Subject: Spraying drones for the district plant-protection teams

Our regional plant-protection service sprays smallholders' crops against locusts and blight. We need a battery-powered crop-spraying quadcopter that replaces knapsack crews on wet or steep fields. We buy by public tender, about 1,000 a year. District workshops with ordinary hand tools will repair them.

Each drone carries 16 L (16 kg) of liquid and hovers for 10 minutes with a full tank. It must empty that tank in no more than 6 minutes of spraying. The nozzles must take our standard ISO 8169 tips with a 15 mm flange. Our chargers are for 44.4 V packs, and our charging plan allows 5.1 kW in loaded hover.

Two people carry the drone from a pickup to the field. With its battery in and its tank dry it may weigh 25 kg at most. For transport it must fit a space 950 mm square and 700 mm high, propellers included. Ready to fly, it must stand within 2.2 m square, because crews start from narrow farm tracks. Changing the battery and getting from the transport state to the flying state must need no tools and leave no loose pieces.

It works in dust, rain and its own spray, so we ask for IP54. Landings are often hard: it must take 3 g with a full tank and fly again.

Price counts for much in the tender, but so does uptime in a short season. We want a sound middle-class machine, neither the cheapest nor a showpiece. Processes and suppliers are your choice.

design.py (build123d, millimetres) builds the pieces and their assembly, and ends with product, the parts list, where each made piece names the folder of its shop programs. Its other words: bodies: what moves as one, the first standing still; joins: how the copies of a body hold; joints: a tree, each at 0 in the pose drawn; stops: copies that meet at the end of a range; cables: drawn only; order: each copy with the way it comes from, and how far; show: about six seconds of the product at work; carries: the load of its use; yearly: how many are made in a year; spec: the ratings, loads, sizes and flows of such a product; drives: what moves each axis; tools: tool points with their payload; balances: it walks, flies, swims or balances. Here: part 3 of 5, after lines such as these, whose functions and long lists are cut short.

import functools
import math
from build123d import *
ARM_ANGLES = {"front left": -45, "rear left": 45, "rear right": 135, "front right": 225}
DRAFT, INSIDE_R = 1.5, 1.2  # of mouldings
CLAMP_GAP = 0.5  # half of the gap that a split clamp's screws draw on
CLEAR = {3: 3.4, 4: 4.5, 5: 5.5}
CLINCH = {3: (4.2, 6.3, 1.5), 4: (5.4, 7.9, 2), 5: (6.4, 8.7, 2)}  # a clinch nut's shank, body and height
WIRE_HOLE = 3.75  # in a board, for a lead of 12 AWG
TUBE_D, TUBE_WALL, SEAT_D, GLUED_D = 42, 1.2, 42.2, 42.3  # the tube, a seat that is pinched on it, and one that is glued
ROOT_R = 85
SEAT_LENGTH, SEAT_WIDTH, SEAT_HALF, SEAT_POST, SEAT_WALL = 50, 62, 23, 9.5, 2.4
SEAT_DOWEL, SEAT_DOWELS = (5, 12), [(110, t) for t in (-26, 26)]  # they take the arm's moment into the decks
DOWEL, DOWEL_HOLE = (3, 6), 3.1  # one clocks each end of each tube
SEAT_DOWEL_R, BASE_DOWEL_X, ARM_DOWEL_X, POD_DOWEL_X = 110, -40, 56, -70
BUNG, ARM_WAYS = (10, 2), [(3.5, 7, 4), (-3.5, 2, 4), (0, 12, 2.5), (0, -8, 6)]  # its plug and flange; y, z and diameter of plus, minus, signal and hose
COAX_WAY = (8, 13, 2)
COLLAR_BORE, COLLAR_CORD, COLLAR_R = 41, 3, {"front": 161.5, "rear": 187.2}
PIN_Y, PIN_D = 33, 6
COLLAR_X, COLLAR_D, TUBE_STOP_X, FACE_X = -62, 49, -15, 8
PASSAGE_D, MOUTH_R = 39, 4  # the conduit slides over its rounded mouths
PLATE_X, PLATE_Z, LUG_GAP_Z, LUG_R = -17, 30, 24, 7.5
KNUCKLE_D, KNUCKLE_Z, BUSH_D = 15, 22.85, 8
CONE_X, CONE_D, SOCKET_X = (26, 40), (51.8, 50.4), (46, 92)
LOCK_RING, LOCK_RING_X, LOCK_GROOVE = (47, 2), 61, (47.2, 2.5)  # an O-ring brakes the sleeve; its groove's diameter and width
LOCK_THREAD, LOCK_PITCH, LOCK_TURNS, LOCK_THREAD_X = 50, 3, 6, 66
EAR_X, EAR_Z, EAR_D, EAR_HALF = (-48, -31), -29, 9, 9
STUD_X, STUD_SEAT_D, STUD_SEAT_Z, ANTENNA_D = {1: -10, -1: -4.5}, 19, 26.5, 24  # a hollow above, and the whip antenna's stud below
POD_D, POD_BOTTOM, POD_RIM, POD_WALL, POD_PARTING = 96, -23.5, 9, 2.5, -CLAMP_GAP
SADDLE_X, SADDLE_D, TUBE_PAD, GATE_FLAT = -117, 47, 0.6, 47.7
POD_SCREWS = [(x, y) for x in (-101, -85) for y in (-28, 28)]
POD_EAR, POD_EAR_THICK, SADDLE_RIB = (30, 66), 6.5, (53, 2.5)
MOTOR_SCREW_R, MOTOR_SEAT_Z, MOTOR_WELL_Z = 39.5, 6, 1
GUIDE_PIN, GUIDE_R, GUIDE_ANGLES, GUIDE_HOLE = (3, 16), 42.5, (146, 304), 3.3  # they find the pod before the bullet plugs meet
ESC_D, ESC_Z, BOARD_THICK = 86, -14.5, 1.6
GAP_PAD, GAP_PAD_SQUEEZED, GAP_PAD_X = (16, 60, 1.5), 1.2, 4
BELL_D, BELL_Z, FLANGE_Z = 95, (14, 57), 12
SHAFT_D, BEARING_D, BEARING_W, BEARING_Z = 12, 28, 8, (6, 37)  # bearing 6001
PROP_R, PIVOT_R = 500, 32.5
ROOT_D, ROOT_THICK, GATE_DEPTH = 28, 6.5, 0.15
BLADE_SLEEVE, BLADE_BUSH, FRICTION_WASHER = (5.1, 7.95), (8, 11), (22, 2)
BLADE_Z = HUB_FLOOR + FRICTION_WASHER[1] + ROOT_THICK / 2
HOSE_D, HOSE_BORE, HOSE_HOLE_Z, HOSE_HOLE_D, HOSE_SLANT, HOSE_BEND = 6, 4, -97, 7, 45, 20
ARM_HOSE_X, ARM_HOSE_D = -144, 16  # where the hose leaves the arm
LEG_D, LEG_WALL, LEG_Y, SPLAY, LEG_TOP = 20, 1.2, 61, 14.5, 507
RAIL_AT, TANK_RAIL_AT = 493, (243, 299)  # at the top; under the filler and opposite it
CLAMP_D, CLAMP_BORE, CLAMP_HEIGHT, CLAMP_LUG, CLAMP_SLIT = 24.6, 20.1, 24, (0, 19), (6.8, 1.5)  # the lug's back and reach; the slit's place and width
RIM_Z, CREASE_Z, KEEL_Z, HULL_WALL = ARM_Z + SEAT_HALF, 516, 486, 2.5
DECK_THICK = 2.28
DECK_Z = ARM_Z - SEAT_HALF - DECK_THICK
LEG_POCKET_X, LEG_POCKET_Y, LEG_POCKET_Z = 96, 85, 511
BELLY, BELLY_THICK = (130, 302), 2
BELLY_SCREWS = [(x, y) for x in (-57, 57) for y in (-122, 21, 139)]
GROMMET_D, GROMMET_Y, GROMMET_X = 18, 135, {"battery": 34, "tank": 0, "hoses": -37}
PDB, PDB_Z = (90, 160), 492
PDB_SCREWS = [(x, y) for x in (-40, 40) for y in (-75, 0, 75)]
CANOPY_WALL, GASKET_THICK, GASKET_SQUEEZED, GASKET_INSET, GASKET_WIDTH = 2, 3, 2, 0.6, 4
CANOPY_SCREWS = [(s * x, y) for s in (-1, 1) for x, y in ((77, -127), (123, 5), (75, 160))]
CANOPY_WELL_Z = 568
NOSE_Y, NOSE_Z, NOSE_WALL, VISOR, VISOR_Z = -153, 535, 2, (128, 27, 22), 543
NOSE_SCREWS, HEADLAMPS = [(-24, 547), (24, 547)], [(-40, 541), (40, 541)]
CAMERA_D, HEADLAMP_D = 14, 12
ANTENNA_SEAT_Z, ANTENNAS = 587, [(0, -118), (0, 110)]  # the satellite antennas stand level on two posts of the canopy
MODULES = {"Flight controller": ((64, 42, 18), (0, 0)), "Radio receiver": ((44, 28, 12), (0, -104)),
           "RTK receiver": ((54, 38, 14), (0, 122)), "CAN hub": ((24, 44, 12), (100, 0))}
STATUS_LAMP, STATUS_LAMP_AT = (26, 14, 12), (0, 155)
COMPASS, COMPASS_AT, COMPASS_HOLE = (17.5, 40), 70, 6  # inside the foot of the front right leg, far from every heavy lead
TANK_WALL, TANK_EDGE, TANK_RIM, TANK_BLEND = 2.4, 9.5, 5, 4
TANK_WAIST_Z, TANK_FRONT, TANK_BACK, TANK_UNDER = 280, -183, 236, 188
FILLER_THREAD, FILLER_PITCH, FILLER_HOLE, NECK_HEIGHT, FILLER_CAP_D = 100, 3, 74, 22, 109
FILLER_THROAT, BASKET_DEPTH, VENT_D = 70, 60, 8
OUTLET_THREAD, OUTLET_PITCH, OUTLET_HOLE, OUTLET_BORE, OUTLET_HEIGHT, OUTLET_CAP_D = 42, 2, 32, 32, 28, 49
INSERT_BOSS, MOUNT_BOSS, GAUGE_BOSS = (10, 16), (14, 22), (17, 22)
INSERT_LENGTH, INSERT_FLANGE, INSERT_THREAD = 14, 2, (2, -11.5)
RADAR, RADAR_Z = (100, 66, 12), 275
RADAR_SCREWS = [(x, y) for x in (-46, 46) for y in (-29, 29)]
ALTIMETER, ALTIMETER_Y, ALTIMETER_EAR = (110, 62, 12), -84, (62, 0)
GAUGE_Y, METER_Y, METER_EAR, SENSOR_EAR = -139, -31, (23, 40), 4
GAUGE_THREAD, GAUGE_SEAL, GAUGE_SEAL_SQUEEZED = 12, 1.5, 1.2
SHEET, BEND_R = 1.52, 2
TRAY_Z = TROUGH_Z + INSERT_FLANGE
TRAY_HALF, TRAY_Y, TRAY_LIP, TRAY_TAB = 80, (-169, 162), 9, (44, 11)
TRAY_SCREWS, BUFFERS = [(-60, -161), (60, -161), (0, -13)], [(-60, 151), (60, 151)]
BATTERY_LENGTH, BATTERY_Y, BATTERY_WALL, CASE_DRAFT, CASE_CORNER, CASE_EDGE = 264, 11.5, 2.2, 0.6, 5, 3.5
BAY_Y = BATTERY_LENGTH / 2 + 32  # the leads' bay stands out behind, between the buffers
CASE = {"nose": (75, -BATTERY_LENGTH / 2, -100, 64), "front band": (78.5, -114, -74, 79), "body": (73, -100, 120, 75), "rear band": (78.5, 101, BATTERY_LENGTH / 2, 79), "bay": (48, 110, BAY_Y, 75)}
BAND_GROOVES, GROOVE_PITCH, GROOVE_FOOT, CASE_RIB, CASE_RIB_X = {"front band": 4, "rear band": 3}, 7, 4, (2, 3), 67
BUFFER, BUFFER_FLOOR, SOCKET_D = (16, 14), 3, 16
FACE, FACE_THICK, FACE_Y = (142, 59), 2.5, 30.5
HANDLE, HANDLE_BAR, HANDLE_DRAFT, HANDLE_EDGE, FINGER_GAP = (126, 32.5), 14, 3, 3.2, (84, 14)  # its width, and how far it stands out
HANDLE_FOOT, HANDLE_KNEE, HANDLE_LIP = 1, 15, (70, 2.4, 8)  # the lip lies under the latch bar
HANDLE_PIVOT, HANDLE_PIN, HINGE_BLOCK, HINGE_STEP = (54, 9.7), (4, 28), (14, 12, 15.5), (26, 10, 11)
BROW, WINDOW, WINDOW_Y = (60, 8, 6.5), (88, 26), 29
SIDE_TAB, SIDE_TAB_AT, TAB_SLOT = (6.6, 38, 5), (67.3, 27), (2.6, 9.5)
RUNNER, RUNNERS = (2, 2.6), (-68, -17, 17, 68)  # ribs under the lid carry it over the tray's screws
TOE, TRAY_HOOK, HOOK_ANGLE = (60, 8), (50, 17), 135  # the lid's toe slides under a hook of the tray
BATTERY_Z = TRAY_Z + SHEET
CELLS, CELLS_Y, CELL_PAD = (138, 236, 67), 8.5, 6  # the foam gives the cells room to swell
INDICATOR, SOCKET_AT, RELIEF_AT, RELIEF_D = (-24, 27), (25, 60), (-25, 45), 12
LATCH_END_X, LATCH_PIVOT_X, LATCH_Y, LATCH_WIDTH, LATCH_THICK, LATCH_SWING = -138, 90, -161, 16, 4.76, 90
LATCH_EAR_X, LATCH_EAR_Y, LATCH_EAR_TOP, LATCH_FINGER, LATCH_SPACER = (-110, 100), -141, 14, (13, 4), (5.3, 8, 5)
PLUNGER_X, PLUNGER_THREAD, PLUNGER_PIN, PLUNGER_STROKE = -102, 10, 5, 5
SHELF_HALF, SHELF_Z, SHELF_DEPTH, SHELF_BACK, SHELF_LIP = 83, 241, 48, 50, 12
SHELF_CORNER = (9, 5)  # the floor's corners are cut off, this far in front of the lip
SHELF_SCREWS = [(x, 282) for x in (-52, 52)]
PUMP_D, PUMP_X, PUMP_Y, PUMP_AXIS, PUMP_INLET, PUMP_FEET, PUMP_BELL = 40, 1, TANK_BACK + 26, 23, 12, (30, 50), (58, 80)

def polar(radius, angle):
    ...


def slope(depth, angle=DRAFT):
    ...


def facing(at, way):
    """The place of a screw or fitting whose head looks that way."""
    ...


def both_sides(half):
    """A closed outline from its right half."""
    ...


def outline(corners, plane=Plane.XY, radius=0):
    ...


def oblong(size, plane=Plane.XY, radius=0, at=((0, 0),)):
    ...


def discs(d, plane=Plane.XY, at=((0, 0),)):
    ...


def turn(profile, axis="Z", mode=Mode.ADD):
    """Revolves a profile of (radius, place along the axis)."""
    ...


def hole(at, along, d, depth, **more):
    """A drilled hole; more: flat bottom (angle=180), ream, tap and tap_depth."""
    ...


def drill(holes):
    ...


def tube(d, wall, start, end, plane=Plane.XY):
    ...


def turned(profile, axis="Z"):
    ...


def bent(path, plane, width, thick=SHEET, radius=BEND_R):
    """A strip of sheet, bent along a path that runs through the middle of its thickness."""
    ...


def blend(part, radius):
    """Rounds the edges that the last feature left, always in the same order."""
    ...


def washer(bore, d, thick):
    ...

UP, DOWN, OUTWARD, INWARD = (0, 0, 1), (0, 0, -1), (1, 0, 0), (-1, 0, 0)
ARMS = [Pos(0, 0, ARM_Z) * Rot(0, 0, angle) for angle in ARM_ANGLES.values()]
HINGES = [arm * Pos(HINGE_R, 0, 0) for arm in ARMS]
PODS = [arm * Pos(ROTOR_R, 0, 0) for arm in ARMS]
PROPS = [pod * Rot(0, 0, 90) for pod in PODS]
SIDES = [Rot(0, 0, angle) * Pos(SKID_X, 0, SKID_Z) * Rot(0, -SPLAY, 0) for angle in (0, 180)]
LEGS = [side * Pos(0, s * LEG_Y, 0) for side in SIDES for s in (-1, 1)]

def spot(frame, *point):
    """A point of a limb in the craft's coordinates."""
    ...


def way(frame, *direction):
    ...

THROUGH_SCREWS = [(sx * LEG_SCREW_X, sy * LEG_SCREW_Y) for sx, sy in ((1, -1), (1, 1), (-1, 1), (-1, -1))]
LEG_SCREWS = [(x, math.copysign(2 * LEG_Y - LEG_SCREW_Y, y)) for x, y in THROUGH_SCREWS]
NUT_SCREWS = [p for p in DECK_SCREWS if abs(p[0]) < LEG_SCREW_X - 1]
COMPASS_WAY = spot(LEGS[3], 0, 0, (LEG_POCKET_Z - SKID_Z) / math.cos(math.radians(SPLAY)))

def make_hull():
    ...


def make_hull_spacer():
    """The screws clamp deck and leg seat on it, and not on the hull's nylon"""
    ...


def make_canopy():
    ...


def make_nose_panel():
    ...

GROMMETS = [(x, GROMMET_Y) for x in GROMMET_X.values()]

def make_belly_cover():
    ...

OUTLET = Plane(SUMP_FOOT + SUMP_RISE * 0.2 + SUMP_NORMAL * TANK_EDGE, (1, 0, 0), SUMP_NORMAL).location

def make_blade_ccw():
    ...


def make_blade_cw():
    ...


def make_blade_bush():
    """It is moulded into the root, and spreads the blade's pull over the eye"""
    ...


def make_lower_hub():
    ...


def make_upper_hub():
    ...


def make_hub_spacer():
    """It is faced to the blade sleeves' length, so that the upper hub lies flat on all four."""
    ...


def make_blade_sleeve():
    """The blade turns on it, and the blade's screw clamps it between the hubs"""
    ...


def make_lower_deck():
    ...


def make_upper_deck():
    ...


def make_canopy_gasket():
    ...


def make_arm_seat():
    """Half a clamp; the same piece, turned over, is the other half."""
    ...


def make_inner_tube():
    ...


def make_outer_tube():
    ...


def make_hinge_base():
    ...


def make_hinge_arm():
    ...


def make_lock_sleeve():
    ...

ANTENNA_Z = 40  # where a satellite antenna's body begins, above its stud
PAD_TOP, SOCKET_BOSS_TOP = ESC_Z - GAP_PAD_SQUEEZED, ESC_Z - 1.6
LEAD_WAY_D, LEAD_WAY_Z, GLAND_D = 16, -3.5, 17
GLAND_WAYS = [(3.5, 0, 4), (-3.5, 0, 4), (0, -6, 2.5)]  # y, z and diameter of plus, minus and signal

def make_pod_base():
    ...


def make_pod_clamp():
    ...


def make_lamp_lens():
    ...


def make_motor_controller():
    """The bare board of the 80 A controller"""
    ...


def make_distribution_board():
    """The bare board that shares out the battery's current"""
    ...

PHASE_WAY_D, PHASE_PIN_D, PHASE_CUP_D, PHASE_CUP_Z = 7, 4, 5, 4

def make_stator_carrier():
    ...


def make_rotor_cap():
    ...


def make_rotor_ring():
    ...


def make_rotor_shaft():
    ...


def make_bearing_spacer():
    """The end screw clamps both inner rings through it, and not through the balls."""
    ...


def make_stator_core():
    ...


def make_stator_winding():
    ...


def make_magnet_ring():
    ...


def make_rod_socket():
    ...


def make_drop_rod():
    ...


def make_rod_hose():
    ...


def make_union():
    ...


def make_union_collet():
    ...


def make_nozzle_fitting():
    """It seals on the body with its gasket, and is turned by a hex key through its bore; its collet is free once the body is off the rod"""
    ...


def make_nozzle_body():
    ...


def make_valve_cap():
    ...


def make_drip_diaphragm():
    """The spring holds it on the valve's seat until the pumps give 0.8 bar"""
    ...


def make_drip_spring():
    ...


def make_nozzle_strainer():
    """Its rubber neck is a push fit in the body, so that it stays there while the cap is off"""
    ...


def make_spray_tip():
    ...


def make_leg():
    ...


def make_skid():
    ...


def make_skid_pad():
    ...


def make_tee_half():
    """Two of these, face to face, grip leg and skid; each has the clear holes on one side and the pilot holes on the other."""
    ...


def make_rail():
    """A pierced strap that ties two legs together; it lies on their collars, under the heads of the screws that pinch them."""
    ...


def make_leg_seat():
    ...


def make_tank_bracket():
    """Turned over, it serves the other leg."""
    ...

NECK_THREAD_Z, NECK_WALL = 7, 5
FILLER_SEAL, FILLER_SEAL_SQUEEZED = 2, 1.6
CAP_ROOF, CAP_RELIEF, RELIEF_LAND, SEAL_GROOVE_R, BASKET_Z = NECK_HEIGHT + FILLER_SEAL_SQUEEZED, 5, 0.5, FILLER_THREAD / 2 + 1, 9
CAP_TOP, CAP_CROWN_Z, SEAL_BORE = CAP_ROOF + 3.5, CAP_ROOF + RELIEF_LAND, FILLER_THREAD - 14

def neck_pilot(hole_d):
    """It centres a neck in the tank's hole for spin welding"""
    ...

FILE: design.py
def make_filler_basket():
    """It hangs on the neck's ledge; its windows are of mesh"""
    r, rim, floor = FILLER_THROAT / 2 - 0.5, BASKET_Z + 1.5, BASKET_Z - BASKET_DEPTH
    with BuildPart() as part:
        turn([(r - 1.2, rim), (r + 9, rim), (r + 9, BASKET_Z), (r, BASKET_Z), (r - 6, floor), (0, floor), (0, floor + 1.2), (r - 7.1, floor + 1.2)])
        with PolarLocations(r - 4, 6), Locations((0, 0, floor + 25)):
            Box(16, 22, 40, mode=Mode.SUBTRACT)
    return part.part


def thread_bore(size, pitch):
    """The radius that a cap is moulded and bored to before its thread is cut."""
    return size / 2 - 0.54 * pitch

@functools.cache
def filler_cap_moulding():
    r, bore, top = FILLER_CAP_D / 2, thread_bore(FILLER_THREAD, FILLER_PITCH), CAP_TOP
    with BuildPart() as part:
        turn([(0, NECK_THREAD_Z), (r - 0.3, NECK_THREAD_Z), (r - 0.7, top - 1.5), (r - 2.2, top), (0, top)])
        with PolarLocations(r + 18.7, 9), Locations((0, 0, NECK_THREAD_Z)):
            Cone(19.6, 20.2, top - NECK_THREAD_Z, align=(Align.CENTER, Align.CENTER, Align.MIN), mode=Mode.SUBTRACT)
        with BuildSketch(Plane.XY.offset(top)):
            Circle(r - 6)
            Circle(15, mode=Mode.SUBTRACT)
            with PolarLocations(r / 2, 3, 90):
                Rectangle(r, 14, mode=Mode.SUBTRACT)
        extrude(amount=-1, mode=Mode.SUBTRACT)
        turn([(0, NECK_THREAD_Z), (bore - 0.02, NECK_THREAD_Z), (bore - 0.2, CAP_ROOF - 0.2), (SEAL_BORE / 2 + 3, CAP_ROOF - 0.2), (SEAL_BORE / 2 + 2, CAP_CROWN_Z),
              (VENT_D / 2, CAP_CROWN_Z), (VENT_D / 2, top), (0, top)], mode=Mode.SUBTRACT)
    return part.part


def cap_thread(size, mouth, roof, relief, groove):
    turn([(0, mouth), (size / 2, mouth), (size / 2, roof - relief), (groove, roof - relief), (groove, roof), (0, roof)], mode=Mode.SUBTRACT)


def make_filler_cap():
    with BuildPart() as part:
        add(filler_cap_moulding())
        cap_thread(FILLER_THREAD, NECK_THREAD_Z, CAP_ROOF, CAP_RELIEF, SEAL_GROOVE_R)
    return part.part


def make_filler_seal():
    """It is sprung into the groove behind the cap's thread, and stays with the cap."""
    return washer(SEAL_BORE, 2 * SEAL_GROOVE_R - 0.4, FILLER_SEAL)


def make_vent_valve():
    """Its umbrella lets air in as the pumps draw, and no liquid out"""
    r, top = VENT_D / 2, CAP_TOP
    return turned([(0, top + 1.5), (r + 1.5, top + 1.5), (r + 3, top), (r + 0.1, top), (r + 0.1, CAP_CROWN_Z), (r + 0.7, CAP_CROWN_Z), (r - 0.5, CAP_CROWN_Z - 3), (0, CAP_CROWN_Z - 3)])


FILTER_BORE, FILTER_SEAT, OUTLET_THREAD_Z, BARB_Z = 24, 1.5, 15, 8
OUTLET_INSIDE = [(OUTLET_BORE / 2, OUTLET_HEIGHT), (OUTLET_BORE / 2, FILTER_SEAT), (FILTER_BORE / 2, FILTER_SEAT), (FILTER_BORE / 2, -TANK_WALL)]
OUTLET_OUTSIDE = [(OUTLET_THREAD / 2 - 1, OUTLET_HEIGHT), (OUTLET_THREAD / 2, OUTLET_HEIGHT - 1), (OUTLET_THREAD / 2, 0)]
OUTLET_MOUTH, OUTLET_ROOF, OUTLET_RELIEF, OUTLET_END, OUTLET_RIBS = 17, OUTLET_HEIGHT + 1.6, 4, 33, 12
OUTLET_GROOVE = (OUTLET_ROOF - RELIEF_LAND, OUTLET_RELIEF - RELIEF_LAND, OUTLET_THREAD / 2 + 0.3)  # its end, width and radius
BARB_HOLE = hole((OUTLET_THREAD / 2, 0, BARB_Z), INWARD, 8, 7, angle=180)


def make_outlet_neck():
    """The hose leaves from its side, and stays on while the cap is off."""
    with BuildPart() as part:
        turn([*OUTLET_OUTSIDE, *neck_pilot(OUTLET_HOLE), *OUTLET_INSIDE[::-1]])
        drill([BARB_HOLE])
    return part.part


def outlet_cap_moulding():
    r, bore = OUTLET_CAP_D / 2, thread_bore(OUTLET_THREAD, OUTLET_PITCH)
    with BuildPart() as part:
        turn([(bore - 0.02, OUTLET_MOUTH), (r - 0.8, OUTLET_MOUTH), (r - 1.1, OUTLET_END - 1), (r - 2.1, OUTLET_END), (0, OUTLET_END), (0, OUTLET_ROOF), (bore - 0.2, OUTLET_ROOF)])
        with BuildSketch(Plane.XY.offset(OUTLET_MOUTH)):
            with PolarLocations(r - 0.4, OUTLET_RIBS):
                Rectangle(3.4, 3)
        extrude(amount=OUTLET_END - OUTLET_MOUTH - 1.5, taper=1)
    return part.part


def make_outlet_cap():
    with BuildPart() as part:
        add(outlet_cap_moulding())
        cap_thread(OUTLET_THREAD, OUTLET_MOUTH, *OUTLET_GROOVE)
    return part.part


def make_outlet_filter():
    """A mesh sleeve that keeps the dirt inside it; its rubber rim seals the cap"""
    r, rim = FILTER_BORE / 2, OUTLET_THREAD / 2 - 1.5
    with BuildPart() as part:
        turn([(r, OUTLET_HEIGHT + 2), (rim, OUTLET_HEIGHT + 2), (rim, OUTLET_HEIGHT), (r + 1, OUTLET_HEIGHT), (r + 1, FILTER_SEAT), (r, FILTER_SEAT)])
        with PolarLocations(r, 6), Locations((0, 0, (FILTER_SEAT + OUTLET_HEIGHT) / 2)):
            Box(6, 8, 21, mode=Mode.SUBTRACT)
    return part.part


BARB_LENGTH = 14


def barb(start=0):
    """A nipple for a hose of 6 mm bore, along z."""
    return turned([(2.5, start), (4, start), (4, 3), (3.2, 3), (3.2, 9), (3.8, 9), (3, BARB_LENGTH), (2.5, BARB_LENGTH)])


def make_hose_barb():
    return barb(-4)


# ---- Battery tray, latch and pump shelf

MIDDLE = SHEET / 2
TAB_Y, TAB_WALL = TANK_FRONT - 2, TRAY_HALF - BEND_R - MIDDLE
LIP_SPAN = (LATCH_EAR_Y + 2, TRAY_Y[1])  # in front of it the lips rise into the latch's ears
HOOK_Y = BATTERY_Y + BAY_Y + TOE[1] + RUNNER[1] + BATTERY_WALL + 0.3 + MIDDLE / slope(1, 90 - HOOK_ANGLE / 2)
HOOK_PATH = [(TRAY_Y[1], MIDDLE), (HOOK_Y, MIDDLE), Vector(HOOK_Y, MIDDLE) + polar(TRAY_HOOK[1], HOOK_ANGLE)]
LATCH_PIVOT, LATCH_KEEPER = (LATCH_PIVOT_X, LATCH_Y), (-LATCH_PIVOT_X, LATCH_Y + LATCH_WIDTH / 2 + LATCH_SPACER[1] / 2)
LATCH_STOP = (LATCH_PIVOT_X + LATCH_WIDTH / 2 - LATCH_FINGER[1] - 3.5, LATCH_Y + LATCH_WIDTH / 2 + 4)
LATCH_EAR_HOLES = [(*LATCH_PIVOT, CLINCH[5][0]), (*LATCH_KEEPER, CLINCH[5][0]), (*LATCH_STOP, CLINCH[4][0]), (PLUNGER_X, LATCH_Y, PLUNGER_PIN + 0.3)]
SHELF_Y = TANK_BACK + INSERT_FLANGE + MIDDLE
SHELF_PATH = [(SHELF_Y, SHELF_Z + SHELF_BACK), (SHELF_Y, SHELF_Z + MIDDLE), (SHELF_Y + SHELF_DEPTH, SHELF_Z + MIDDLE), (SHELF_Y + SHELF_DEPTH, SHELF_Z + SHELF_LIP)]
PUMPS = [Pos(0, PUMP_Y, SHELF_Z + SHEET) * Rot(0, 0, angle) * Pos(PUMP_X, 0, 0) for angle in (0, 180)]


def tray_openings():
    """Screw holes, and slots in chevrons that drain and lighten the tray"""
    with BuildSketch() as sketch:
        for side in (-1, 1):
            with Locations((side * 34, 0)), GridLocations(0, 26, 1, 9):
                SlotOverall(60, 12, rotation=side * 30)
        with Locations(*TRAY_SCREWS, *BUFFERS):
            Circle(CLEAR[4] / 2)
    return sketch.sketch


def across(front, back):
    """The plane for a strip that runs across the craft between two values of y, and the strip's width."""
    return Plane.XZ.offset(-(front + back) / 2), back - front


def make_battery_tray():
    left, right = LATCH_EAR_X
    lips, ear = [(-TRAY_HALF, TRAY_LIP), (-TRAY_HALF, MIDDLE), (TRAY_HALF, MIDDLE), (TRAY_HALF, TRAY_LIP)], LATCH_EAR_TOP - MIDDLE
    with BuildPart() as part:
        extrude(oblong((2 * TAB_WALL, TRAY_Y[1] - TRAY_Y[0]), at=[(0, sum(TRAY_Y) / 2)]), SHEET)
        add([bent(lips, *across(*LIP_SPAN)), bent(HOOK_PATH, Plane.YZ, TRAY_HOOK[0])])
        add(bent([(left, ear), (-TRAY_HALF, ear), *lips[1:3], (TRAY_HALF, ear), (right, ear)], *across(TRAY_Y[0], LATCH_EAR_Y)))
        add(bent([(TRAY_Y[0], MIDDLE), (TAB_Y, MIDDLE), (TAB_Y, MIDDLE - TRAY_TAB[1])], Plane.YZ, TRAY_TAB[0]))
        extrude(tray_openings(), SHEET, mode=Mode.SUBTRACT)
        for x, y, d in LATCH_EAR_HOLES:
            extrude(discs(d, Plane.XY.offset(LATCH_EAR_TOP), [(x, y)]), -SHEET, mode=Mode.SUBTRACT)
    return part.part


def latch_blank():
    """The origin is its pivot; the finger behind the pivot ends its swing."""
    (length, width), end = LATCH_FINGER, LATCH_END_X - LATCH_PIVOT_X + LATCH_WIDTH / 2
    with BuildPart() as part:
        with BuildSketch():
            SlotCenterPoint((end / 2, 0), (0, 0), LATCH_WIDTH)
            with Locations((length / 2, (width - LATCH_WIDTH) / 2)):
                Rectangle(length, width)
            with Locations(*((x - LATCH_PIVOT_X, 0) for x in (-26, 26))):
                SlotOverall(28, 6, mode=Mode.SUBTRACT)
            with Locations((end + 8, 0)):
                SlotOverall(20, 6, mode=Mode.SUBTRACT)
        extrude(amount=LATCH_THICK)
    return part.part


LATCH_HOLES = [hole((0, 0, LATCH_THICK), DOWN, LATCH_SPACER[1] + 0.2, LATCH_THICK + 3),
               hole((PLUNGER_X - LATCH_PIVOT_X, 0, LATCH_THICK), DOWN, PLUNGER_THREAD - 1, LATCH_THICK + 5, tap=PLUNGER_THREAD, pitch=1, tap_depth=LATCH_THICK + 2.5)]


def make_latch_bar():
    with BuildPart() as part:
        add(latch_blank())
        drill(LATCH_HOLES)
    return part.part


PLUNGER_TOP = 7


def make_plunger_body():
    """An index plunger for thin plates, with its spring inside; the origin is on the bar's top."""
    with BuildPart() as part:
        with BuildSketch():
            RegularPolygon(6, 6, major_radius=False, rotation=30)
        extrude(amount=5)
        turn([(0, 0.3 - LATCH_THICK), (PLUNGER_THREAD / 2, 0.3 - LATCH_THICK), (PLUNGER_THREAD / 2, PLUNGER_TOP), (0, PLUNGER_TOP)])
        Cylinder(PLUNGER_PIN / 2 + 0.03, 3 * PLUNGER_TOP, mode=Mode.SUBTRACT)
    return part.part


def make_plunger_pin():
    r, tip, knob = PLUNGER_PIN / 2, 0.5 - LATCH_THICK - PLUNGER_STROKE, PLUNGER_TOP
    return turned([(0, tip), (r - 0.5, tip), (r, tip + 0.5), (r, knob), (5.5, knob), (5.5, knob + 5), (9, knob + 8), (9, knob + 11), (7, knob + 13), (0, knob + 13)])


SHELF_FLOOR_HOLES = [(spot(pump, x, 0, 0)[0], d) for pump in PUMPS for x, d in ((PUMP_INLET, 13), *((x, CLEAR[4]) for x in PUMP_FEET))]


def shelf_outline(start, end):
    """Its plan, with y measured from the back's middle."""
    cut, knee = SHELF_CORNER[0], SHELF_DEPTH - SHELF_CORNER[1]
    return outline(both_sides([(SHELF_HALF, start), (SHELF_HALF, knee - cut), (SHELF_HALF - cut, knee), (SHELF_HALF - cut, end)]))


def make_pump_shelf():
    with BuildPart() as part:
        add(bent(SHELF_PATH, Plane.YZ, 2 * SHELF_HALF + 2))
        extrude(Pos(0, SHELF_Y, SHELF_Z) * shelf_outline(-SHEET, SHELF_DEPTH + SHEET), SHELF_BACK, mode=Mode.INTERSECT)
        for x, d in SHELF_FLOOR_HOLES:
            extrude(discs(d, Plane.XY.offset(SHELF_Z), [(x, PUMP_Y)]), SHEET, mode=Mode.SUBTRACT)
        extrude(discs(CLEAR[4], Plane.XZ.offset(-SHELF_Y), SHELF_SCREWS), SHEET, both=True, mode=Mode.SUBTRACT)
    return part.part


# ---- Battery; the origin is in the middle of the seam between case and lid

SEAM_Z = BATTERY_Z + RUNNER[1] + BATTERY_WALL
BATTERY_AT = Pos(0, BATTERY_Y, SEAM_Z)
CASE_FRONT = Pos(0, -BATTERY_LENGTH / 2, 0) * Rot(90 - CASE_DRAFT, 0, 0)
CASE_BACK = Pos(0, BAY_Y, 0) * Rot(0, 0, 180) * Rot(90 - CASE_DRAFT, 0, 0)
SOCKET_PLACE, RELIEF_PLACE = (CASE_BACK * Pos(-x, z, 0) for x, z in (SOCKET_AT, RELIEF_AT))
CASE_HOLES = [hole(spot(at, 0, 0, 0), way(at, *DOWN), d, 4, angle=180) for at, d in ((SOCKET_PLACE, SOCKET_D), (RELIEF_PLACE, RELIEF_D), (CASE_FRONT * Pos(*INDICATOR), 7))]


def case_plan(name, wall=0):
    half, front, back, _ = CASE[name]
    return oblong((2 * (half - wall), back - front - 2 * wall), radius=CASE_CORNER - wall, at=[(0, (front + back) / 2)])


@functools.cache
def case_body(wall=0):
    """The case's skin or, with a wall, the room inside it."""
    with BuildPart() as part:
        for name, (*_, height) in CASE.items():
            with BuildPart() as bulge:
                extrude(case_plan(name, wall), height - wall, taper=CASE_DRAFT)
                fillet(bulge.faces().sort_by(Axis.Z)[-1].edges(), CASE_EDGE - wall)
            if not wall and name != "nose":
                blend(part, BATTERY_WALL / 2)
    return part.part


def case_moulding():
    ribs = (CASE["front band"][2] - 1, CASE["rear band"][1] + 1)
    with BuildPart() as part:
        add(case_body())
        for name, count in BAND_GROOVES.items():
            half, front, back, height = CASE[name]
            grooves = [(front + back) / 2 + GROOVE_PITCH * (k - (count - 1) / 2) for k in range(count)]
            extrude(oblong((2.6, 1.6), Plane.XY.offset(GROOVE_FOOT), at=[(s * (half + 0.7), y) for s in (-1, 1) for y in grooves]), height, taper=-CASE_DRAFT, mode=Mode.SUBTRACT)
            extrude(oblong((2 * half, 2.4), Plane.XY.offset(height), at=[(0, y) for y in grooves]), -0.6, mode=Mode.SUBTRACT)
        extrude(oblong((CASE_RIB[0], ribs[1] - ribs[0] + 4), Plane.XY.offset(CASE["body"][3]), at=[(s * CASE_RIB_X, sum(ribs) / 2) for s in (-1, 1)]), CASE_RIB[1], taper=3)
        add(case_body(BATTERY_WALL), mode=Mode.SUBTRACT)
    return part.part


def make_battery_case():
    with BuildPart() as part:
        add(case_moulding())
        drill(CASE_HOLES)
    return part.part


def make_battery_lid():
    """It closes the case from below and carries the cells; four lugs locate it in the bands for welding"""
    lugs = [(s * (half - BATTERY_WALL - 1), (front + back) / 2) for half, front, back, _ in map(CASE.get, BAND_GROOVES) for s in (-1, 1)]
    with BuildPart() as part:
        with BuildSketch():
            add([*map(case_plan, CASE), oblong((TOE[0], 2 * TOE[1]), radius=3, at=[(0, BAY_Y)])])
        extrude(amount=-BATTERY_WALL)
        extrude(oblong((RUNNER[0], BATTERY_LENGTH - 20), Plane.XY.offset(-BATTERY_WALL), at=[(x, 0) for x in RUNNERS]), -RUNNER[1], taper=1)
        extrude(oblong((1.7, 18), at=lugs), 3, taper=3)
    return part.part


KNUCKLE_R, HANDLE_SWING = HANDLE_PIVOT[1] - FACE_THICK, 90 + HANDLE_DRAFT
BLOCK_END = HANDLE[0] / 2 - HANDLE_BAR - 0.3
HANDLE_PINS = [facing((s * HANDLE[0] / 2, *HANDLE_PIVOT), (-s, 0, 0)) for s in (-1, 1)]
HANDLE_HOLES = [hole(spot(pin, 0, 0, 0), way(pin, *UP), HANDLE_PIN[0] + 0.2, HANDLE_BAR + 1) for pin in HANDLE_PINS]
FACE_HOLES = [hole(spot(pin, 0, 0, HANDLE_BAR), way(pin, *UP), HANDLE_PIN[0] - 0.1, HINGE_BLOCK[0] + 1) for pin in HANDLE_PINS]


@functools.cache
def handle_body(wall=0):
    """A U that lies on the battery's face; its arms curve back from the grip to the pivots."""
    (width, depth), (y, z), face = HANDLE, HANDLE_PIVOT, Plane.XY.offset(FACE_THICK)
    front, bar, top = depth - wall, HANDLE_BAR - wall, y + KNUCKLE_R - wall
    with BuildPart() as part:
        extrude(oblong((width - 2 * wall, 2 * y), face, 16 - wall, [(0, HANDLE_FOOT + wall + y)]), depth, taper=HANDLE_DRAFT)
        extrude(oblong((width - 2 * bar, 2 * y), face, 6 + wall, [(0, HANDLE_FOOT + bar + y)]), depth, taper=-HANDLE_DRAFT, mode=Mode.SUBTRACT)
        with BuildSketch(Plane.YZ):
            with BuildLine():
                Polyline((top + slope(z, HANDLE_DRAFT), 0), (-5, 0), (-5, front), (HANDLE_KNEE, front))
                bow = TangentArc((HANDLE_KNEE, front), (top - slope(KNUCKLE_R, HANDLE_DRAFT), z + KNUCKLE_R - wall), tangent=(1, 0))
                Line(bow @ 1, (top + slope(z, HANDLE_DRAFT), 0))
            make_face()
        extrude(amount=width, both=True, mode=Mode.INTERSECT)
        fillet([edge for edge in part.edges() if min(corner.Z for corner in edge.vertices()) > z], HANDLE_EDGE - wall)
    return part.part


def handle_moulding():
    """Folded, its cheeks bear on the face, and the latch bar stands before its grip and over its lip; swung out, its square ends stop on the face."""
    (length, gap), (width, thick, reach) = FINGER_GAP, HANDLE_LIP
    lip_y = TRAY_Z + LATCH_EAR_TOP - SEAM_Z - thick / 2 - 0.5
    with BuildPart() as part:
        add(handle_body())
        extrude(oblong((width, thick), Plane.XY.offset(HANDLE[1] - 1), 1, [(0, lip_y)]), reach, taper=1)
        add(handle_body(BATTERY_WALL), mode=Mode.SUBTRACT)
        extrude(outline(both_sides([(length / 2, FACE_THICK - 4), (length / 2 - 4, FACE_THICK + gap)]), Plane.XZ, 3), -HANDLE_PIVOT[0], mode=Mode.SUBTRACT)
        with BuildSketch(Plane.YZ):
            with Locations(HANDLE_PIVOT):
                Rectangle(2 * KNUCKLE_R, 2 * KNUCKLE_R, align=(Align.MIN, Align.MAX))
                Circle(KNUCKLE_R, mode=Mode.SUBTRACT)
        extrude(amount=HANDLE[0], both=True, mode=Mode.SUBTRACT)
    return part.part


def make_battery_handle():
    with BuildPart() as part:
        add(handle_moulding())
        drill(HANDLE_HOLES)
    return part.part


def face_blocks(wall=0):
    """The handle's stepped hinge blocks, and the brow between them."""
    blocks = [(size, [(s * (BLOCK_END - inset - size[0] / 2), HANDLE_PIVOT[0]) for s in (-1, 1)]) for size, inset in ((HINGE_BLOCK, 0), (HINGE_STEP, 1))]
    with BuildPart() as part:
        for (width, height, depth), at in [*blocks, (BROW, [(0, HANDLE_PIVOT[0])])]:
            extrude(oblong((width - 2 * wall, height - 2 * wall), radius=1.2, at=at), depth - wall, taper=DRAFT)
    return part.part


def face_moulding():
    front, (x, y) = Plane.XY.offset(FACE_THICK), SIDE_TAB_AT
    with BuildPart() as part:
        extrude(oblong(FACE, radius=4, at=[(0, FACE_Y)]), FACE_THICK)
        add(face_blocks())
        add(face_blocks(BATTERY_WALL), mode=Mode.SUBTRACT)
        # a frame round the charge lamp's window, and a slotted tab on each side of the handle
        extrude(oblong(WINDOW, front, 5, [(0, WINDOW_Y)]), 3, taper=5)
        extrude(oblong([side - 5 for side in WINDOW], front, 2.5, [(0, WINDOW_Y)]), 3, taper=-5, mode=Mode.SUBTRACT)
        extrude(oblong(SIDE_TAB[:2], front, 1.5, [(-x, y), (x, y)]), SIDE_TAB[2], taper=DRAFT)
        slots = [(s * x, y + k * (TAB_SLOT[1] + 2.4)) for s in (-1, 1) for k in (-1, 0, 1)]
        extrude(oblong(TAB_SLOT, front, 0.8, slots), SIDE_TAB[2], taper=-DRAFT, mode=Mode.SUBTRACT)
        extrude(discs(7, at=[INDICATOR]), 3, mode=Mode.SUBTRACT)
    return part.part


def make_battery_face():
    with BuildPart() as part:
        add(face_moulding())
        drill(FACE_HOLES)
    return part.part


# ---- Bought units

def block(size, radius=2):
    with BuildPart() as part:
        extrude(oblong(size[:2], radius=radius), size[2])
    return part.part


def module_sockets(size):
    count = size[0] // 12
    return [(9 * (n - (count - 1) / 2), s * (size[1] / 2 - 7), size[2]) for s in (-1, 1) for n in range(count)]


def module(size):
    """A potted electronics case with two rows of sockets in its top."""
    with BuildPart() as part:
        add(block(size, 3))
        chamfer(part.faces().sort_by(Axis.Z)[-1].edges(), 1)
        with Locations(*module_sockets(size)):
            Box(6, 4, 5, mode=Mode.SUBTRACT)
    return part.part


def make_obstacle_radar():
    width, height, depth = RADAR
    with BuildPart() as part:
        extrude(oblong((width, height), radius=4), 4)
        with BuildSketch(Plane.XY.offset(4)):
            RectangleRounded(width - 3, height - 3, 3)
            with Locations(*RADAR_SCREWS):
                Circle(4.6, mode=Mode.SUBTRACT)
        extrude(amount=depth - 4)
        extrude(oblong((5, height + 14), radius=2, at=[(-width / 3, 0), (width / 3, 0)]), 3.5)
        extrude(discs(CLEAR[4], at=RADAR_SCREWS), 4, mode=Mode.SUBTRACT)
    return part.part


def ears(half, angle):
    with BuildSketch() as sketch:
        SlotCenterToCenter(2 * half, 12, rotation=angle)
        with PolarLocations(half, 2, angle):
            Circle(CLEAR[4] / 2, mode=Mode.SUBTRACT)
    extrude(sketch.sketch, SENSOR_EAR)


def make_height_radar():
    with BuildPart() as part:
        add(block(ALTIMETER, 6))
        chamfer(part.faces().sort_by(Axis.Z)[-1].edges(), 2)
        ears(*ALTIMETER_EAR)
    return part.part


METER_R, METER_PORTS = 16, [(0, 14), (-6, 29), (6, 29)]  # the inlet, and an outlet for each pump


def make_flowmeter():
    with BuildPart() as part:
        turn([(0, 0), (METER_R, 0), (METER_R, 35), (METER_R - 0.8, 35), (METER_R - 0.8, 36.5), (METER_R, 36.5), (METER_R, 42), (METER_R - 2, 44), (0, 44)])
        ears(*METER_EAR)
        add([facing((METER_R, y, z), OUTWARD) * barb(-4) for y, z in METER_PORTS])
    return part.part


GAUGE_FACE = INSERT_FLANGE + GAUGE_SEAL_SQUEEZED


def make_level_gauge():
    """It screws into its port and squeezes a flat seal"""
    stem = GAUGE_THREAD / 2
    return turned([(0, -105), (4, -105), (4, -GAUGE_THREAD), (stem, 1 - GAUGE_THREAD), (stem, GAUGE_FACE), (19, GAUGE_FACE), (19, GAUGE_FACE + 2.5), (11.5, GAUGE_FACE + 3),
                   (11.5, 30), (15, 30), (15, 36), (14.2, 36), (14.2, 37.5), (15, 37.5), (15, 44), (13, 46), (0, 46)])


PUMP_HEAD, PUMP_OUTLETS = 24, [(PUMP_INLET, -10), (PUMP_INLET, 10)]


def make_pump_body():
    with BuildPart() as part:
        extrude(oblong((PUMP_D + 2, 2 * PUMP_AXIS), Plane.YZ, 6, [(0, PUMP_AXIS)]), PUMP_HEAD)
        extrude(discs(PUMP_D, Plane.YZ, [(0, PUMP_AXIS)]), PUMP_BELL[0] - 1)
        extrude(oblong((PUMP_FEET[1] - PUMP_FEET[0] + 14, 16), at=[(sum(PUMP_FEET) / 2, 0)]), 8)
        extrude(discs(5.05, Plane.YZ.offset(PUMP_BELL[0]), [(0, PUMP_AXIS)]), -20, mode=Mode.SUBTRACT)
        extrude(discs(4, at=[(x, 0) for x in PUMP_FEET]), 9, mode=Mode.SUBTRACT)
        add([facing((PUMP_INLET, 0, 0), DOWN) * barb(), *(Pos(x, y, 2 * PUMP_AXIS) * washer(HOSE_D, 11, BARB_LENGTH) for x, y in PUMP_OUTLETS)])
    return part.part


def make_pump_rotor():
    start, end = PUMP_BELL
    with BuildPart() as part:
        turn([(0, start - 19), (2.5, start - 19), (2.5, start), (18, start), (18, end - 2), (16, end), (0, end)], "X")
        with BuildSketch(Plane.YZ.offset(end)):
            with PolarLocations(10, 5):
                Circle(3)
        extrude(amount=-3, mode=Mode.SUBTRACT)
    return part.part


def make_camera():
    with BuildPart() as part:
        extrude(oblong((16, 16), radius=3), -12)
        turn([(0, 0), (CAMERA_D / 2, 0), (CAMERA_D / 2, 4), (4.5, 4), (4, 3.2), (0, 4)])
    return part.part


def make_headlamp():
    return turned([(0, -10), (7, -10), (7, 0), (HEADLAMP_D / 2, 0), (HEADLAMP_D / 2, 2.3), (4, 3), (0, 3.2)])


STUD_END = PASSAGE_D / 2 + 1


def make_rtk_antenna():
    return turned([(0, STUD_END), (3, STUD_END), (3, ANTENNA_Z), (ANTENNA_D / 2, ANTENNA_Z), (ANTENNA_D / 2, 86), (ANTENNA_D / 2 - 1.5, 88), (0, 88)])


def make_whip_antenna():
    return turned([(0, -STUD_END), (3, -STUD_END), (3, -STUD_SEAT_Z), (6, -STUD_SEAT_Z), (6, -38), (4.5, -40), (3.3, -138), (2, -140), (0, -140)])


PLUG = (28, 20)


def make_battery_socket():
    with BuildPart() as part:
        extrude(discs(SOCKET_D - 0.1), -8)
        extrude(oblong(PLUG, radius=4), 8)
        extrude(oblong((PLUG[0] - 6, PLUG[1] - 8), Plane.XY.offset(2), 2), 6, mode=Mode.SUBTRACT)
    return part.part


def make_battery_plug():
    with BuildPart() as part:
        extrude(oblong((PLUG[0] - 6, PLUG[1] - 8), Plane.XY.offset(2), 2), 6)
        extrude(oblong(PLUG, Plane.XY.offset(8), 4), 12)
    return part.part


def make_charge_lamp():
    return turned([(0, -6), (3.45, -6), (3.45, 2.5), (4.2, 2.5), (4.2, 3), (2.5, 3.7), (0, 3.7)])


def make_battery_vent():
    """Its membrane lets the case breathe, and bursts if a cell gasses"""
    r = RELIEF_D / 2
    return turned([(0, -5), (r - 0.05, -5), (r - 0.05, 0), (r + 2.5, 0), (r + 2.5, 3), (r + 1.5, 4), (0, 4)])


def make_battery_buffer():
    d, height = BUFFER
    return turned([(2.1, 0), (d / 2, 0), (d / 2, height - 1), (d / 2 - 1, height), (4.2, height), (4.2, BUFFER_FLOOR), (2.1, BUFFER_FLOOR)])


def make_grommet(wall, d=GROMMET_D):
    r = d / 2
    return turned([(r - 1.5, -1.5), (r + 1.5, -1.5), (r + 1.5, 0), (r, 0), (r, wall), (r + 0.6, wall), (r, wall + 1.5), (r - 1.5, wall + 1.5)])


def make_hose_grommet():
    """It follows the tube's curve; the origin is on the arm's axis"""
    r, inside = ARM_HOSE_D / 2, TUBE_D / 2 - TUBE_WALL
    with BuildPart() as part:
        for d, start, end in ((ARM_HOSE_D + 1.2, inside - 1, inside), (ARM_HOSE_D, inside, TUBE_D / 2), (ARM_HOSE_D + 3, TUBE_D / 2, TUBE_D / 2 + 1)):
            with BuildPart():
                add(tube(2 * end, end - start, -2 * r, 2 * r, Plane.YZ))
                extrude(discs(d), -TUBE_D, mode=Mode.INTERSECT)
        extrude(discs(ARM_HOSE_D - 3), -TUBE_D, mode=Mode.SUBTRACT)
    return part.part


def make_compass():
    """It is potted, and bonded into the leg with its arrow along the skid"""
    r, length = COMPASS[0] / 2, COMPASS[1]
    return turned([(0, 0), (r - 1, 0), (r, 1), (r, length), (3, length), (2.5, length + 4), (0, length + 4)])


def make_lead_gland():
    """It seals the pod and grips the three leads"""
    with BuildPart() as part:
        with BuildSketch(Plane.YZ.offset(-POD_D / 2 - TUBE_PAD)):
            with Locations((0, LEAD_WAY_Z)):
                Circle(GLAND_D / 2)
            for y, z, d in GLAND_WAYS:
                with Locations((y, z)):
                    Circle(d / 2, mode=Mode.SUBTRACT)
        extrude(amount=6)
    return part.part


def make_lead_bush():
    """It holds a phase's pin in the stator carrier"""
    r, cup = PHASE_WAY_D / 2 - 0.03, PHASE_CUP_D / 2 + 0.03
    return turned([(cup, 2), (r + 0.8, 2), (r + 0.8, MOTOR_SEAT_Z), (r, MOTOR_SEAT_Z), (r, FLANGE_Z), (2.1, FLANGE_Z), (2.1, FLANGE_Z - 3), (cup, FLANGE_Z - 3)])


def make_phase_pin():
    """The winding's lead is soldered into its cup; it enters its socket as the motor is lowered into the pod"""
    r, cup, tip = PHASE_PIN_D / 2, PHASE_CUP_D / 2, ESC_Z + BOARD_THICK + 5
    return turned([(0, tip), (r - 1, tip), (r, tip + 1.5), (r, 1), (cup, 1), (cup, FLANGE_Z - 3), (2.1, FLANGE_Z - 3), (2.1, PHASE_CUP_Z), (0, PHASE_CUP_Z)])


def make_phase_socket():
    """It stands on the controller's board"""
    r, tail = PHASE_PIN_D / 2, WIRE_HOLE / 2 - 0.05
    return turned([(0, -BOARD_THICK - 1), (tail, -BOARD_THICK - 1), (tail, 0), (3, 0), (3, 13), (r + 0.8, 13), (r, 12), (r, 4), (0, 4)])


def make_arm_bung(*antennas):
    """It keeps spray from the hinge out of the hull, and grips the leads"""
    (plug, flange), r, (t, z, d) = BUNG, TUBE_D / 2 - TUBE_WALL + 0.2, COAX_WAY
    with BuildPart() as part:
        turn([(0, -flange), (TUBE_D / 2, -flange), (TUBE_D / 2, 0), (r, 0), (r, plug - 1), (r - 1, plug), (0, plug)], "X")
        for t, z, d in [*ARM_WAYS, *((t, side * z, d) for side in antennas)]:
            extrude(discs(d, Plane.YZ.offset(-flange), [(t, z)]), plug + flange, mode=Mode.SUBTRACT)
    return part.part


def o_ring(bore, cord):
    with BuildPart() as part:
        Torus((bore + cord) / 2, cord / 2)
    return part.part


# ---- Standard parts; a screw's origin is under its head

HEADS = {"cap": {3: (5.5, 3, 2.5), 4: (7, 4, 3)}, "button": {3: (5.7, 1.65, 2), 4: (7.6, 2.2, 2.5), 5: (9.5, 2.75, 3)}}
LOCK_NUTS = {3: (5.5, 2.4, 4), 5: (8, 4.7, 6.2), 6: (10, 5.2, 7.4)}
PIN_SHOULDER, PIN_THREAD = 2 * PLATE_Z, 9.5


def hex_socket(key, top, depth):
    with BuildSketch(Plane.XY.offset(top)) as sketch:
        RegularPolygon(key / 2, 6, major_radius=False)
    extrude(sketch.sketch, -depth, mode=Mode.SUBTRACT)


@functools.cache
def screw(kind, size, length):
    d, height, key = HEADS[kind][size]
    crown = [(d / 2, 0.9 * height), (0.45 * d, height)] if kind == "cap" else [(d / 2, 0.2 * height), (0.4 * d, 0.65 * height), (0.23 * d, height)]
    with BuildPart() as part:
        turn([(0, -length), (0.39 * size, -length), (size / 2, 0.12 * size - length), (size / 2, 0), (d / 2, 0), *crown, (0, height)])
        hex_socket(key, height, 0.55 * height)
    return part.part


@functools.cache
def tapping_screw(length):
    with BuildPart() as part:
        turn([(0, -length), (0.3, -length), (1.45, 2.3 - length), (1.45, 0), (2.75, 0), (2.75, 1.4), (1.8, 2.4), (0, 2.4)])
        with Locations((0, 0, 2.4)):
            Box(2.8, 0.7, 2.4, mode=Mode.SUBTRACT)
            Box(0.7, 2.8, 2.4, mode=Mode.SUBTRACT)
    return part.part


def make_hinge_pin():
    r, tip = PIN_D / 2 - 0.015, -PIN_SHOULDER - PIN_THREAD
    with BuildPart() as part:
        turn([(0, tip), (2.5, tip), (2.5, -PIN_SHOULDER), (r, -PIN_SHOULDER), (r, 0), (5, 0), (5, 4.1), (4.6, 4.5), (0, 4.5)])
        hex_socket(3, 4.5, 3)
    return part.part


def dowel(d, length):
    lead = d / 10
    return turned([(0, 0), (d / 2 - lead, 0), (d / 2, lead), (d / 2, length - lead), (d / 2 - lead, length), (0, length)])


def lock_nut(size):
    flats, height, top = LOCK_NUTS[size]
    with BuildPart() as part:
        with BuildSketch():
            RegularPolygon(flats / 2, 6, major_radius=False)
        extrude(amount=height)
        turn([(0, height), (0.47 * flats, height), (0.4 * flats, top), (0, top)])
        Cylinder(size / 2, 2 * top, mode=Mode.SUBTRACT)
    return part.part


def clinch_nut(size):
    shank, body, height = CLINCH[size]
    return turned([(size / 2, -0.9), (shank / 2, -0.9), (shank / 2, 0), (body / 2, 0), (body / 2, height), (size / 2, height)])

def weld_boss(pilot, flange, bore, length, floor=None):
    """Its flange is spin-welded to the tank's skin; with a floor it is blind, round a knurled brass insert."""
    r, inside = pilot / 2 - 0.05, [(0, -length), (0, floor), (bore / 2, floor)] if floor else [(bore / 2, -length)]
    return turned([(bore / 2, INSERT_FLANGE), (flange / 2, INSERT_FLANGE), (flange / 2, 0), (r, 0), (r, 1 - length), (r - 1, -length), *inside])


def make_tank_insert():
    return weld_boss(*INSERT_BOSS, 4, INSERT_LENGTH, INSERT_THREAD[1])


def make_tank_mount():
    return weld_boss(*MOUNT_BOSS, 4, INSERT_LENGTH, INSERT_THREAD[1])


def make_gauge_port():
    return weld_boss(*GAUGE_BOSS, GAUGE_THREAD, GAUGE_THREAD)


def make_hinge_bush():
    r = PIN_D / 2 + 0.015
    return turned([(r, 1), (6, 1), (6, 0), (BUSH_D / 2 + 0.02, 0), (BUSH_D / 2 + 0.02, -7), (r, -7)])


def raceway(r):
    middle = BEARING_W / 2
    return [(r, middle - 1.5), (r - 0.8, middle - 0.7), (r - 0.8, middle + 0.7), (r, middle + 1.5)]


def make_bearing_inner():
    return turned([(SHAFT_D / 2, 0), (8.55, 0), *raceway(8.55), (8.55, BEARING_W), (SHAFT_D / 2, BEARING_W)])


def make_bearing_outer():
    return turned([(8.6, 0.3), (11.6, 0.3), (11.6, 0), (BEARING_D / 2, 0), (BEARING_D / 2, BEARING_W), (11.6, BEARING_W), (11.6, BEARING_W - 0.3), (8.6, BEARING_W - 0.3), *raceway(8.6)[::-1]])


# ---- Places

HALF_TURNS = [Rot(0, 0, 0), Rot(0, 0, 180)]
FLIPS = [Rot(0, 0, 0), Rot(180, 0, 0)]
DECK_TOP, LOWER_DECK_TOP, BELLY_Z = RIM_Z + DECK_THICK, DECK_Z + DECK_THICK, KEEL_Z - BELLY_THICK
NOSE_AT = Pos(0, NOSE_Y, RIM_Z) * Rot(1, 0, 0) * Pos(0, -NOSE_Y, -RIM_Z)  # it leans with the hull's draft
FORWARD, BACKWARD = (0, -1, 0), (0, 1, 0)
BLADES = [prop * half * Pos(PIVOT_R, 0, BLADE_Z) for prop in PROPS for half in HALF_TURNS]
TEES = [leg * half for leg in LEGS for half in HALF_TURNS]
TOP_RAILS = [side * Pos(0, 0, RAIL_AT) for side in SIDES]
TANK_RAILS = [side * Pos(0, 0, at) for side, at in zip(SIDES, TANK_RAIL_AT)]
RAILS = [rail * Plane.YZ.offset(CLAMP_D / 2).location for rail in TOP_RAILS + TANK_RAILS]
BRACKETS = [rail * flip * Pos(0, LEG_Y, 0) for rail in TANK_RAILS for flip in FLIPS]
ALTIMETER_AT, METER_AT = (Pos(0, y, TANK_UNDER - INSERT_FLANGE) * FLIPS[1] for y in (ALTIMETER_Y, METER_Y))
BARB_AT = OUTLET * facing((OUTLET_THREAD / 2 - 1, 0, BARB_Z), OUTWARD)
WASHER_Z, END_WASHER = ROOT_THICK / 2 + FRICTION_WASHER[1], (5.3, 15, 1.2)
LATCH_Z = TRAY_Z + LATCH_EAR_TOP
PLUNGER_AT, LATCH_POSTS = Pos(PLUNGER_X, LATCH_Y, LATCH_Z + LATCH_THICK), [Pos(x, y, LATCH_Z) for x, y in (LATCH_PIVOT, LATCH_KEEPER)]
CELLS_AT = BATTERY_AT * Pos(0, CELLS_Y, 0)
SEATS = [arm * flip for arm in ARMS for flip in FLIPS]
TUBE_DOWELS = [at for arm, hinge, pod in zip(ARMS, HINGES, PODS)
               for at in (arm * facing((SEAT_DOWEL_R, 0, SEAT_HALF - 0.1), DOWN), hinge * facing((BASE_DOWEL_X, 0, COLLAR_D / 2), DOWN),
                          hinge * Pos(ARM_DOWEL_X, 0, 0.2 - LOCK_THREAD / 2), pod * Pos(POD_DOWEL_X, 0, -SADDLE_D / 2))]

if __name__ == "__main__":
    arm_seat, inner_tube, arm_collar, hinge_base, hinge_arm = make_arm_seat(), make_inner_tube(), o_ring(COLLAR_BORE, COLLAR_CORD), make_hinge_base(), make_hinge_arm()
    hinge_bush, hinge_nut, lock_sleeve, outer_tube = make_hinge_bush(), lock_nut(5), make_lock_sleeve(), make_outer_tube()
    pod_base, pod_clamp, lamp_lens, motor_controller = make_pod_base(), make_pod_clamp(), make_lamp_lens(), make_motor_controller()
    stator_carrier, stator_core, stator_winding, bearing_inner, bearing_outer = make_stator_carrier(), make_stator_core(), make_stator_winding(), make_bearing_inner(), make_bearing_outer()
    rotor_cap, rotor_ring, magnet_ring, rotor_shaft = make_rotor_cap(), make_rotor_ring(), make_magnet_ring(), make_rotor_shaft()
    lower_hub, upper_hub, hub_spacer, blade_ccw, blade_cw = make_lower_hub(), make_upper_hub(), make_hub_spacer(), make_blade_ccw(), make_blade_cw()
    rod_socket, drop_rod, rod_hose, union, union_collet = make_rod_socket(), make_drop_rod(), make_rod_hose(), make_union(), make_union_collet()
    nozzle_body, valve_cap, nozzle_strainer, spray_tip = make_nozzle_body(), make_valve_cap(), make_nozzle_strainer(), make_spray_tip()
    drip_diaphragm, drip_spring, tank_insert, pump_body, pump_rotor = make_drip_diaphragm(), make_drip_spring(), make_tank_insert(), make_pump_body(), make_pump_rotor()
    leg, skid, skid_pad, tee_half, rail, leg_seat, tank_bracket = make_leg(), make_skid(), make_skid_pad(), make_tee_half(), make_rail(), make_leg_seat(), make_tank_bracket()
    lead_gland, lead_bush, hose_grommet, hinge_pin = make_lead_gland(), make_lead_bush(), make_hose_grommet(), make_hinge_pin()
    blade_sleeve, blade_bush, bearing_spacer, hull_spacer, tank_mount = make_blade_sleeve(), make_blade_bush(), make_bearing_spacer(), make_hull_spacer(), make_tank_mount()
    phase_pin, phase_socket, seat_dowel, tube_dowel = make_phase_pin(), make_phase_socket(), dowel(*SEAT_DOWEL), dowel(*DOWEL)
    nozzle_fitting, nozzle_nut, guide_pin = make_nozzle_fitting(), lock_nut(3), dowel(*GUIDE_PIN)
    friction_washer, wave_washer, end_washer = washer(BLADE_BUSH[0] + 0.2, *FRICTION_WASHER), washer(8.4, 16, 0.5), washer(*END_WASHER)
    assembly = Compound(children=[
        Location() * make_hull(),  # Hull-1
        Location() * make_canopy(),  # Canopy-1
        Pos(0, 0, DECK_TOP) * make_canopy_gasket(),  # Canopy gasket-1
        *[Pos(x, y, CANOPY_WELL_Z) * screw("cap", 3, 8) for x, y in CANOPY_SCREWS],  # Canopy screw
        *[facing((x, y, RIM_Z), DOWN) * clinch_nut(3) for x, y in CANOPY_SCREWS],  # Canopy nut
        Pos(0, 0, RIM_Z) * make_upper_deck(),  # Upper deck-1
        Pos(0, 0, DECK_Z) * make_lower_deck(),  # Lower deck-1
        *[facing((x, y, DECK_Z), DOWN) * clinch_nut(4) for x, y in NUT_SCREWS],  # Deck nut
        *[Pos(x, y, DECK_TOP) * screw("cap", 4, 55) for x, y in NUT_SCREWS],  # Deck screw
        *[Pos(x, y, DECK_TOP) * screw("cap", 4, 60) for x, y in THROUGH_SCREWS],  # Through screw
        *[Pos(x, y, LOWER_DECK_TOP) * screw("cap", 4, 12) for x, y in LEG_SCREWS],  # Leg seat screw
        *[Pos(x, y, LEG_POCKET_Z) * hull_spacer for x, y in THROUGH_SCREWS + LEG_SCREWS],  # Hull spacer
        *[seat * Pos(ROOT_R, 0, 0) * arm_seat for seat in SEATS],  # Arm seat
        *[seat * facing((r, t, SEAT_HALF + DECK_THICK), DOWN) * seat_dowel for seat in SEATS for r, t in SEAT_DOWELS],  # Seat dowel
        NOSE_AT * make_nose_panel(),  # Nose panel-1
        *[NOSE_AT * facing((x, NOSE_Y + HULL_WALL, z), BACKWARD) * tapping_screw(13) for x, z in NOSE_SCREWS],  # Nose screw
        NOSE_AT * facing((0, NOSE_Y - VISOR[2], NOSE_Z), FORWARD) * make_camera(),  # Camera-1
        *[NOSE_AT * facing((x, NOSE_Y - VISOR[2] + NOSE_WALL, z), FORWARD) * make_headlamp() for x, z in HEADLAMPS],  # Headlamp
        Location() * make_belly_cover(),  # Belly cover-1
        *[facing((x, y, BELLY_Z), DOWN) * tapping_screw(9.5) for x, y in BELLY_SCREWS],  # Belly screw
        *[Pos(x, y, BELLY_Z) * make_grommet(BELLY_THICK) for x, y in GROMMETS],  # Grommet
        Pos(GROMMET_X["hoses"], GROMMET_Y, DECK_Z) * make_grommet(DECK_THICK),  # Deck grommet-1
        Pos(COMPASS_WAY) * make_grommet(DECK_Z - LEG_POCKET_Z, COMPASS_HOLE),  # Compass grommet-1
        Pos(*STATUS_LAMP_AT, BELLY_Z) * FLIPS[1] * block(STATUS_LAMP, 4),  # Status lamp-1
        Pos(0, 0, PDB_Z) * make_distribution_board(),  # Distribution board-1
        *[Pos(x, y, PDB_Z + BOARD_THICK) * screw("button", 3, 6) for x, y in PDB_SCREWS],  # Board screw
        Pos(*MODULES["Flight controller"][1], LOWER_DECK_TOP) * module(MODULES["Flight controller"][0]),  # Flight controller-1
        Pos(*MODULES["Radio receiver"][1], LOWER_DECK_TOP) * module(MODULES["Radio receiver"][0]),  # Radio receiver-1
        Pos(*MODULES["RTK receiver"][1], LOWER_DECK_TOP) * module(MODULES["RTK receiver"][0]),  # RTK receiver-1
        Pos(*MODULES["CAN hub"][1], LOWER_DECK_TOP) * module(MODULES["CAN hub"][0]),  # CAN hub-1
        *[arm * Pos(ROOT_R, 0, 0) * inner_tube for arm in ARMS],  # Inner tube
        *[at * tube_dowel for at in TUBE_DOWELS],  # Tube dowel
        *[arm * Pos(ROOT_R, 0, 0) * make_arm_bung() for arm in (*ARMS[:2], ARMS[3])],  # Arm bung
        ARMS[2] * Pos(ROOT_R, 0, 0) * make_arm_bung(-1),  # Right bung-1
        *[arm * facing((COLLAR_R[name.split()[0]], 0, 0), OUTWARD) * arm_collar for arm, name in zip(ARMS, ARM_ANGLES)],  # Arm collar
        *[hinge * hinge_base for hinge in HINGES],  # Hinge base
        *[hinge * facing((x, EAR_HALF, EAR_Z), BACKWARD) * screw("cap", 4, 16) for hinge in HINGES for x in EAR_X],  # Pinch screw
        *[hinge * Pos(0, PIN_Y, PLATE_Z) * hinge_pin for hinge in HINGES],  # Hinge pin
        *[hinge * facing((0, PIN_Y, -PLATE_Z), DOWN) * hinge_nut for hinge in HINGES],  # Hinge nut
        *[Pos(x, y, ANTENNA_SEAT_Z - ANTENNA_Z) * make_rtk_antenna() for x, y in ANTENNAS],  # RTK antenna
        *[facing((x, y, ANTENNA_SEAT_Z - CANOPY_WALL), DOWN) * lock_nut(6) for x, y in ANTENNAS],  # Antenna nut
        HINGES[2] * Pos(STUD_X[-1], 0, 0) * make_whip_antenna(),  # Whip antenna-1
        *[hinge * hinge_arm for hinge in HINGES],  # Hinge arm
        *[hinge * Pos(0, PIN_Y, 0) * flip * Pos(0, 0, KNUCKLE_Z) * hinge_bush for hinge in HINGES for flip in FLIPS],  # Hinge bush
        *[hinge * facing((LOCK_RING_X, 0, 0), OUTWARD) * o_ring(*LOCK_RING) for hinge in HINGES],  # Lock ring
        *[hinge * lock_sleeve for hinge in HINGES],  # Lock sleeve
        *[hinge * Pos(SOCKET_X[0], 0, 0) * outer_tube for hinge in HINGES],  # Outer tube
        *[pod * Pos(ARM_HOSE_X, 0, 0) * hose_grommet for pod in PODS],  # Hose grommet
        *[pod * pod_base for pod in PODS],  # Pod base
        *[pod * pod_clamp for pod in PODS],  # Pod clamp
        *[pod * Pos(x, y, CLAMP_GAP + POD_EAR_THICK) * screw("cap", 4, 14) for pod in PODS for x, y in POD_SCREWS],  # Pod screw
        *[pod * lamp_lens for pod in PODS],  # Lamp lens
        *[pod * lead_gland for pod in PODS],  # Lead gland
        *[pod * Pos(GAP_PAD_X, 0, PAD_TOP) * block(GAP_PAD) for pod in PODS],  # Gap pad
        *[pod * Pos(0, 0, ESC_Z) * motor_controller for pod in PODS],  # Motor controller
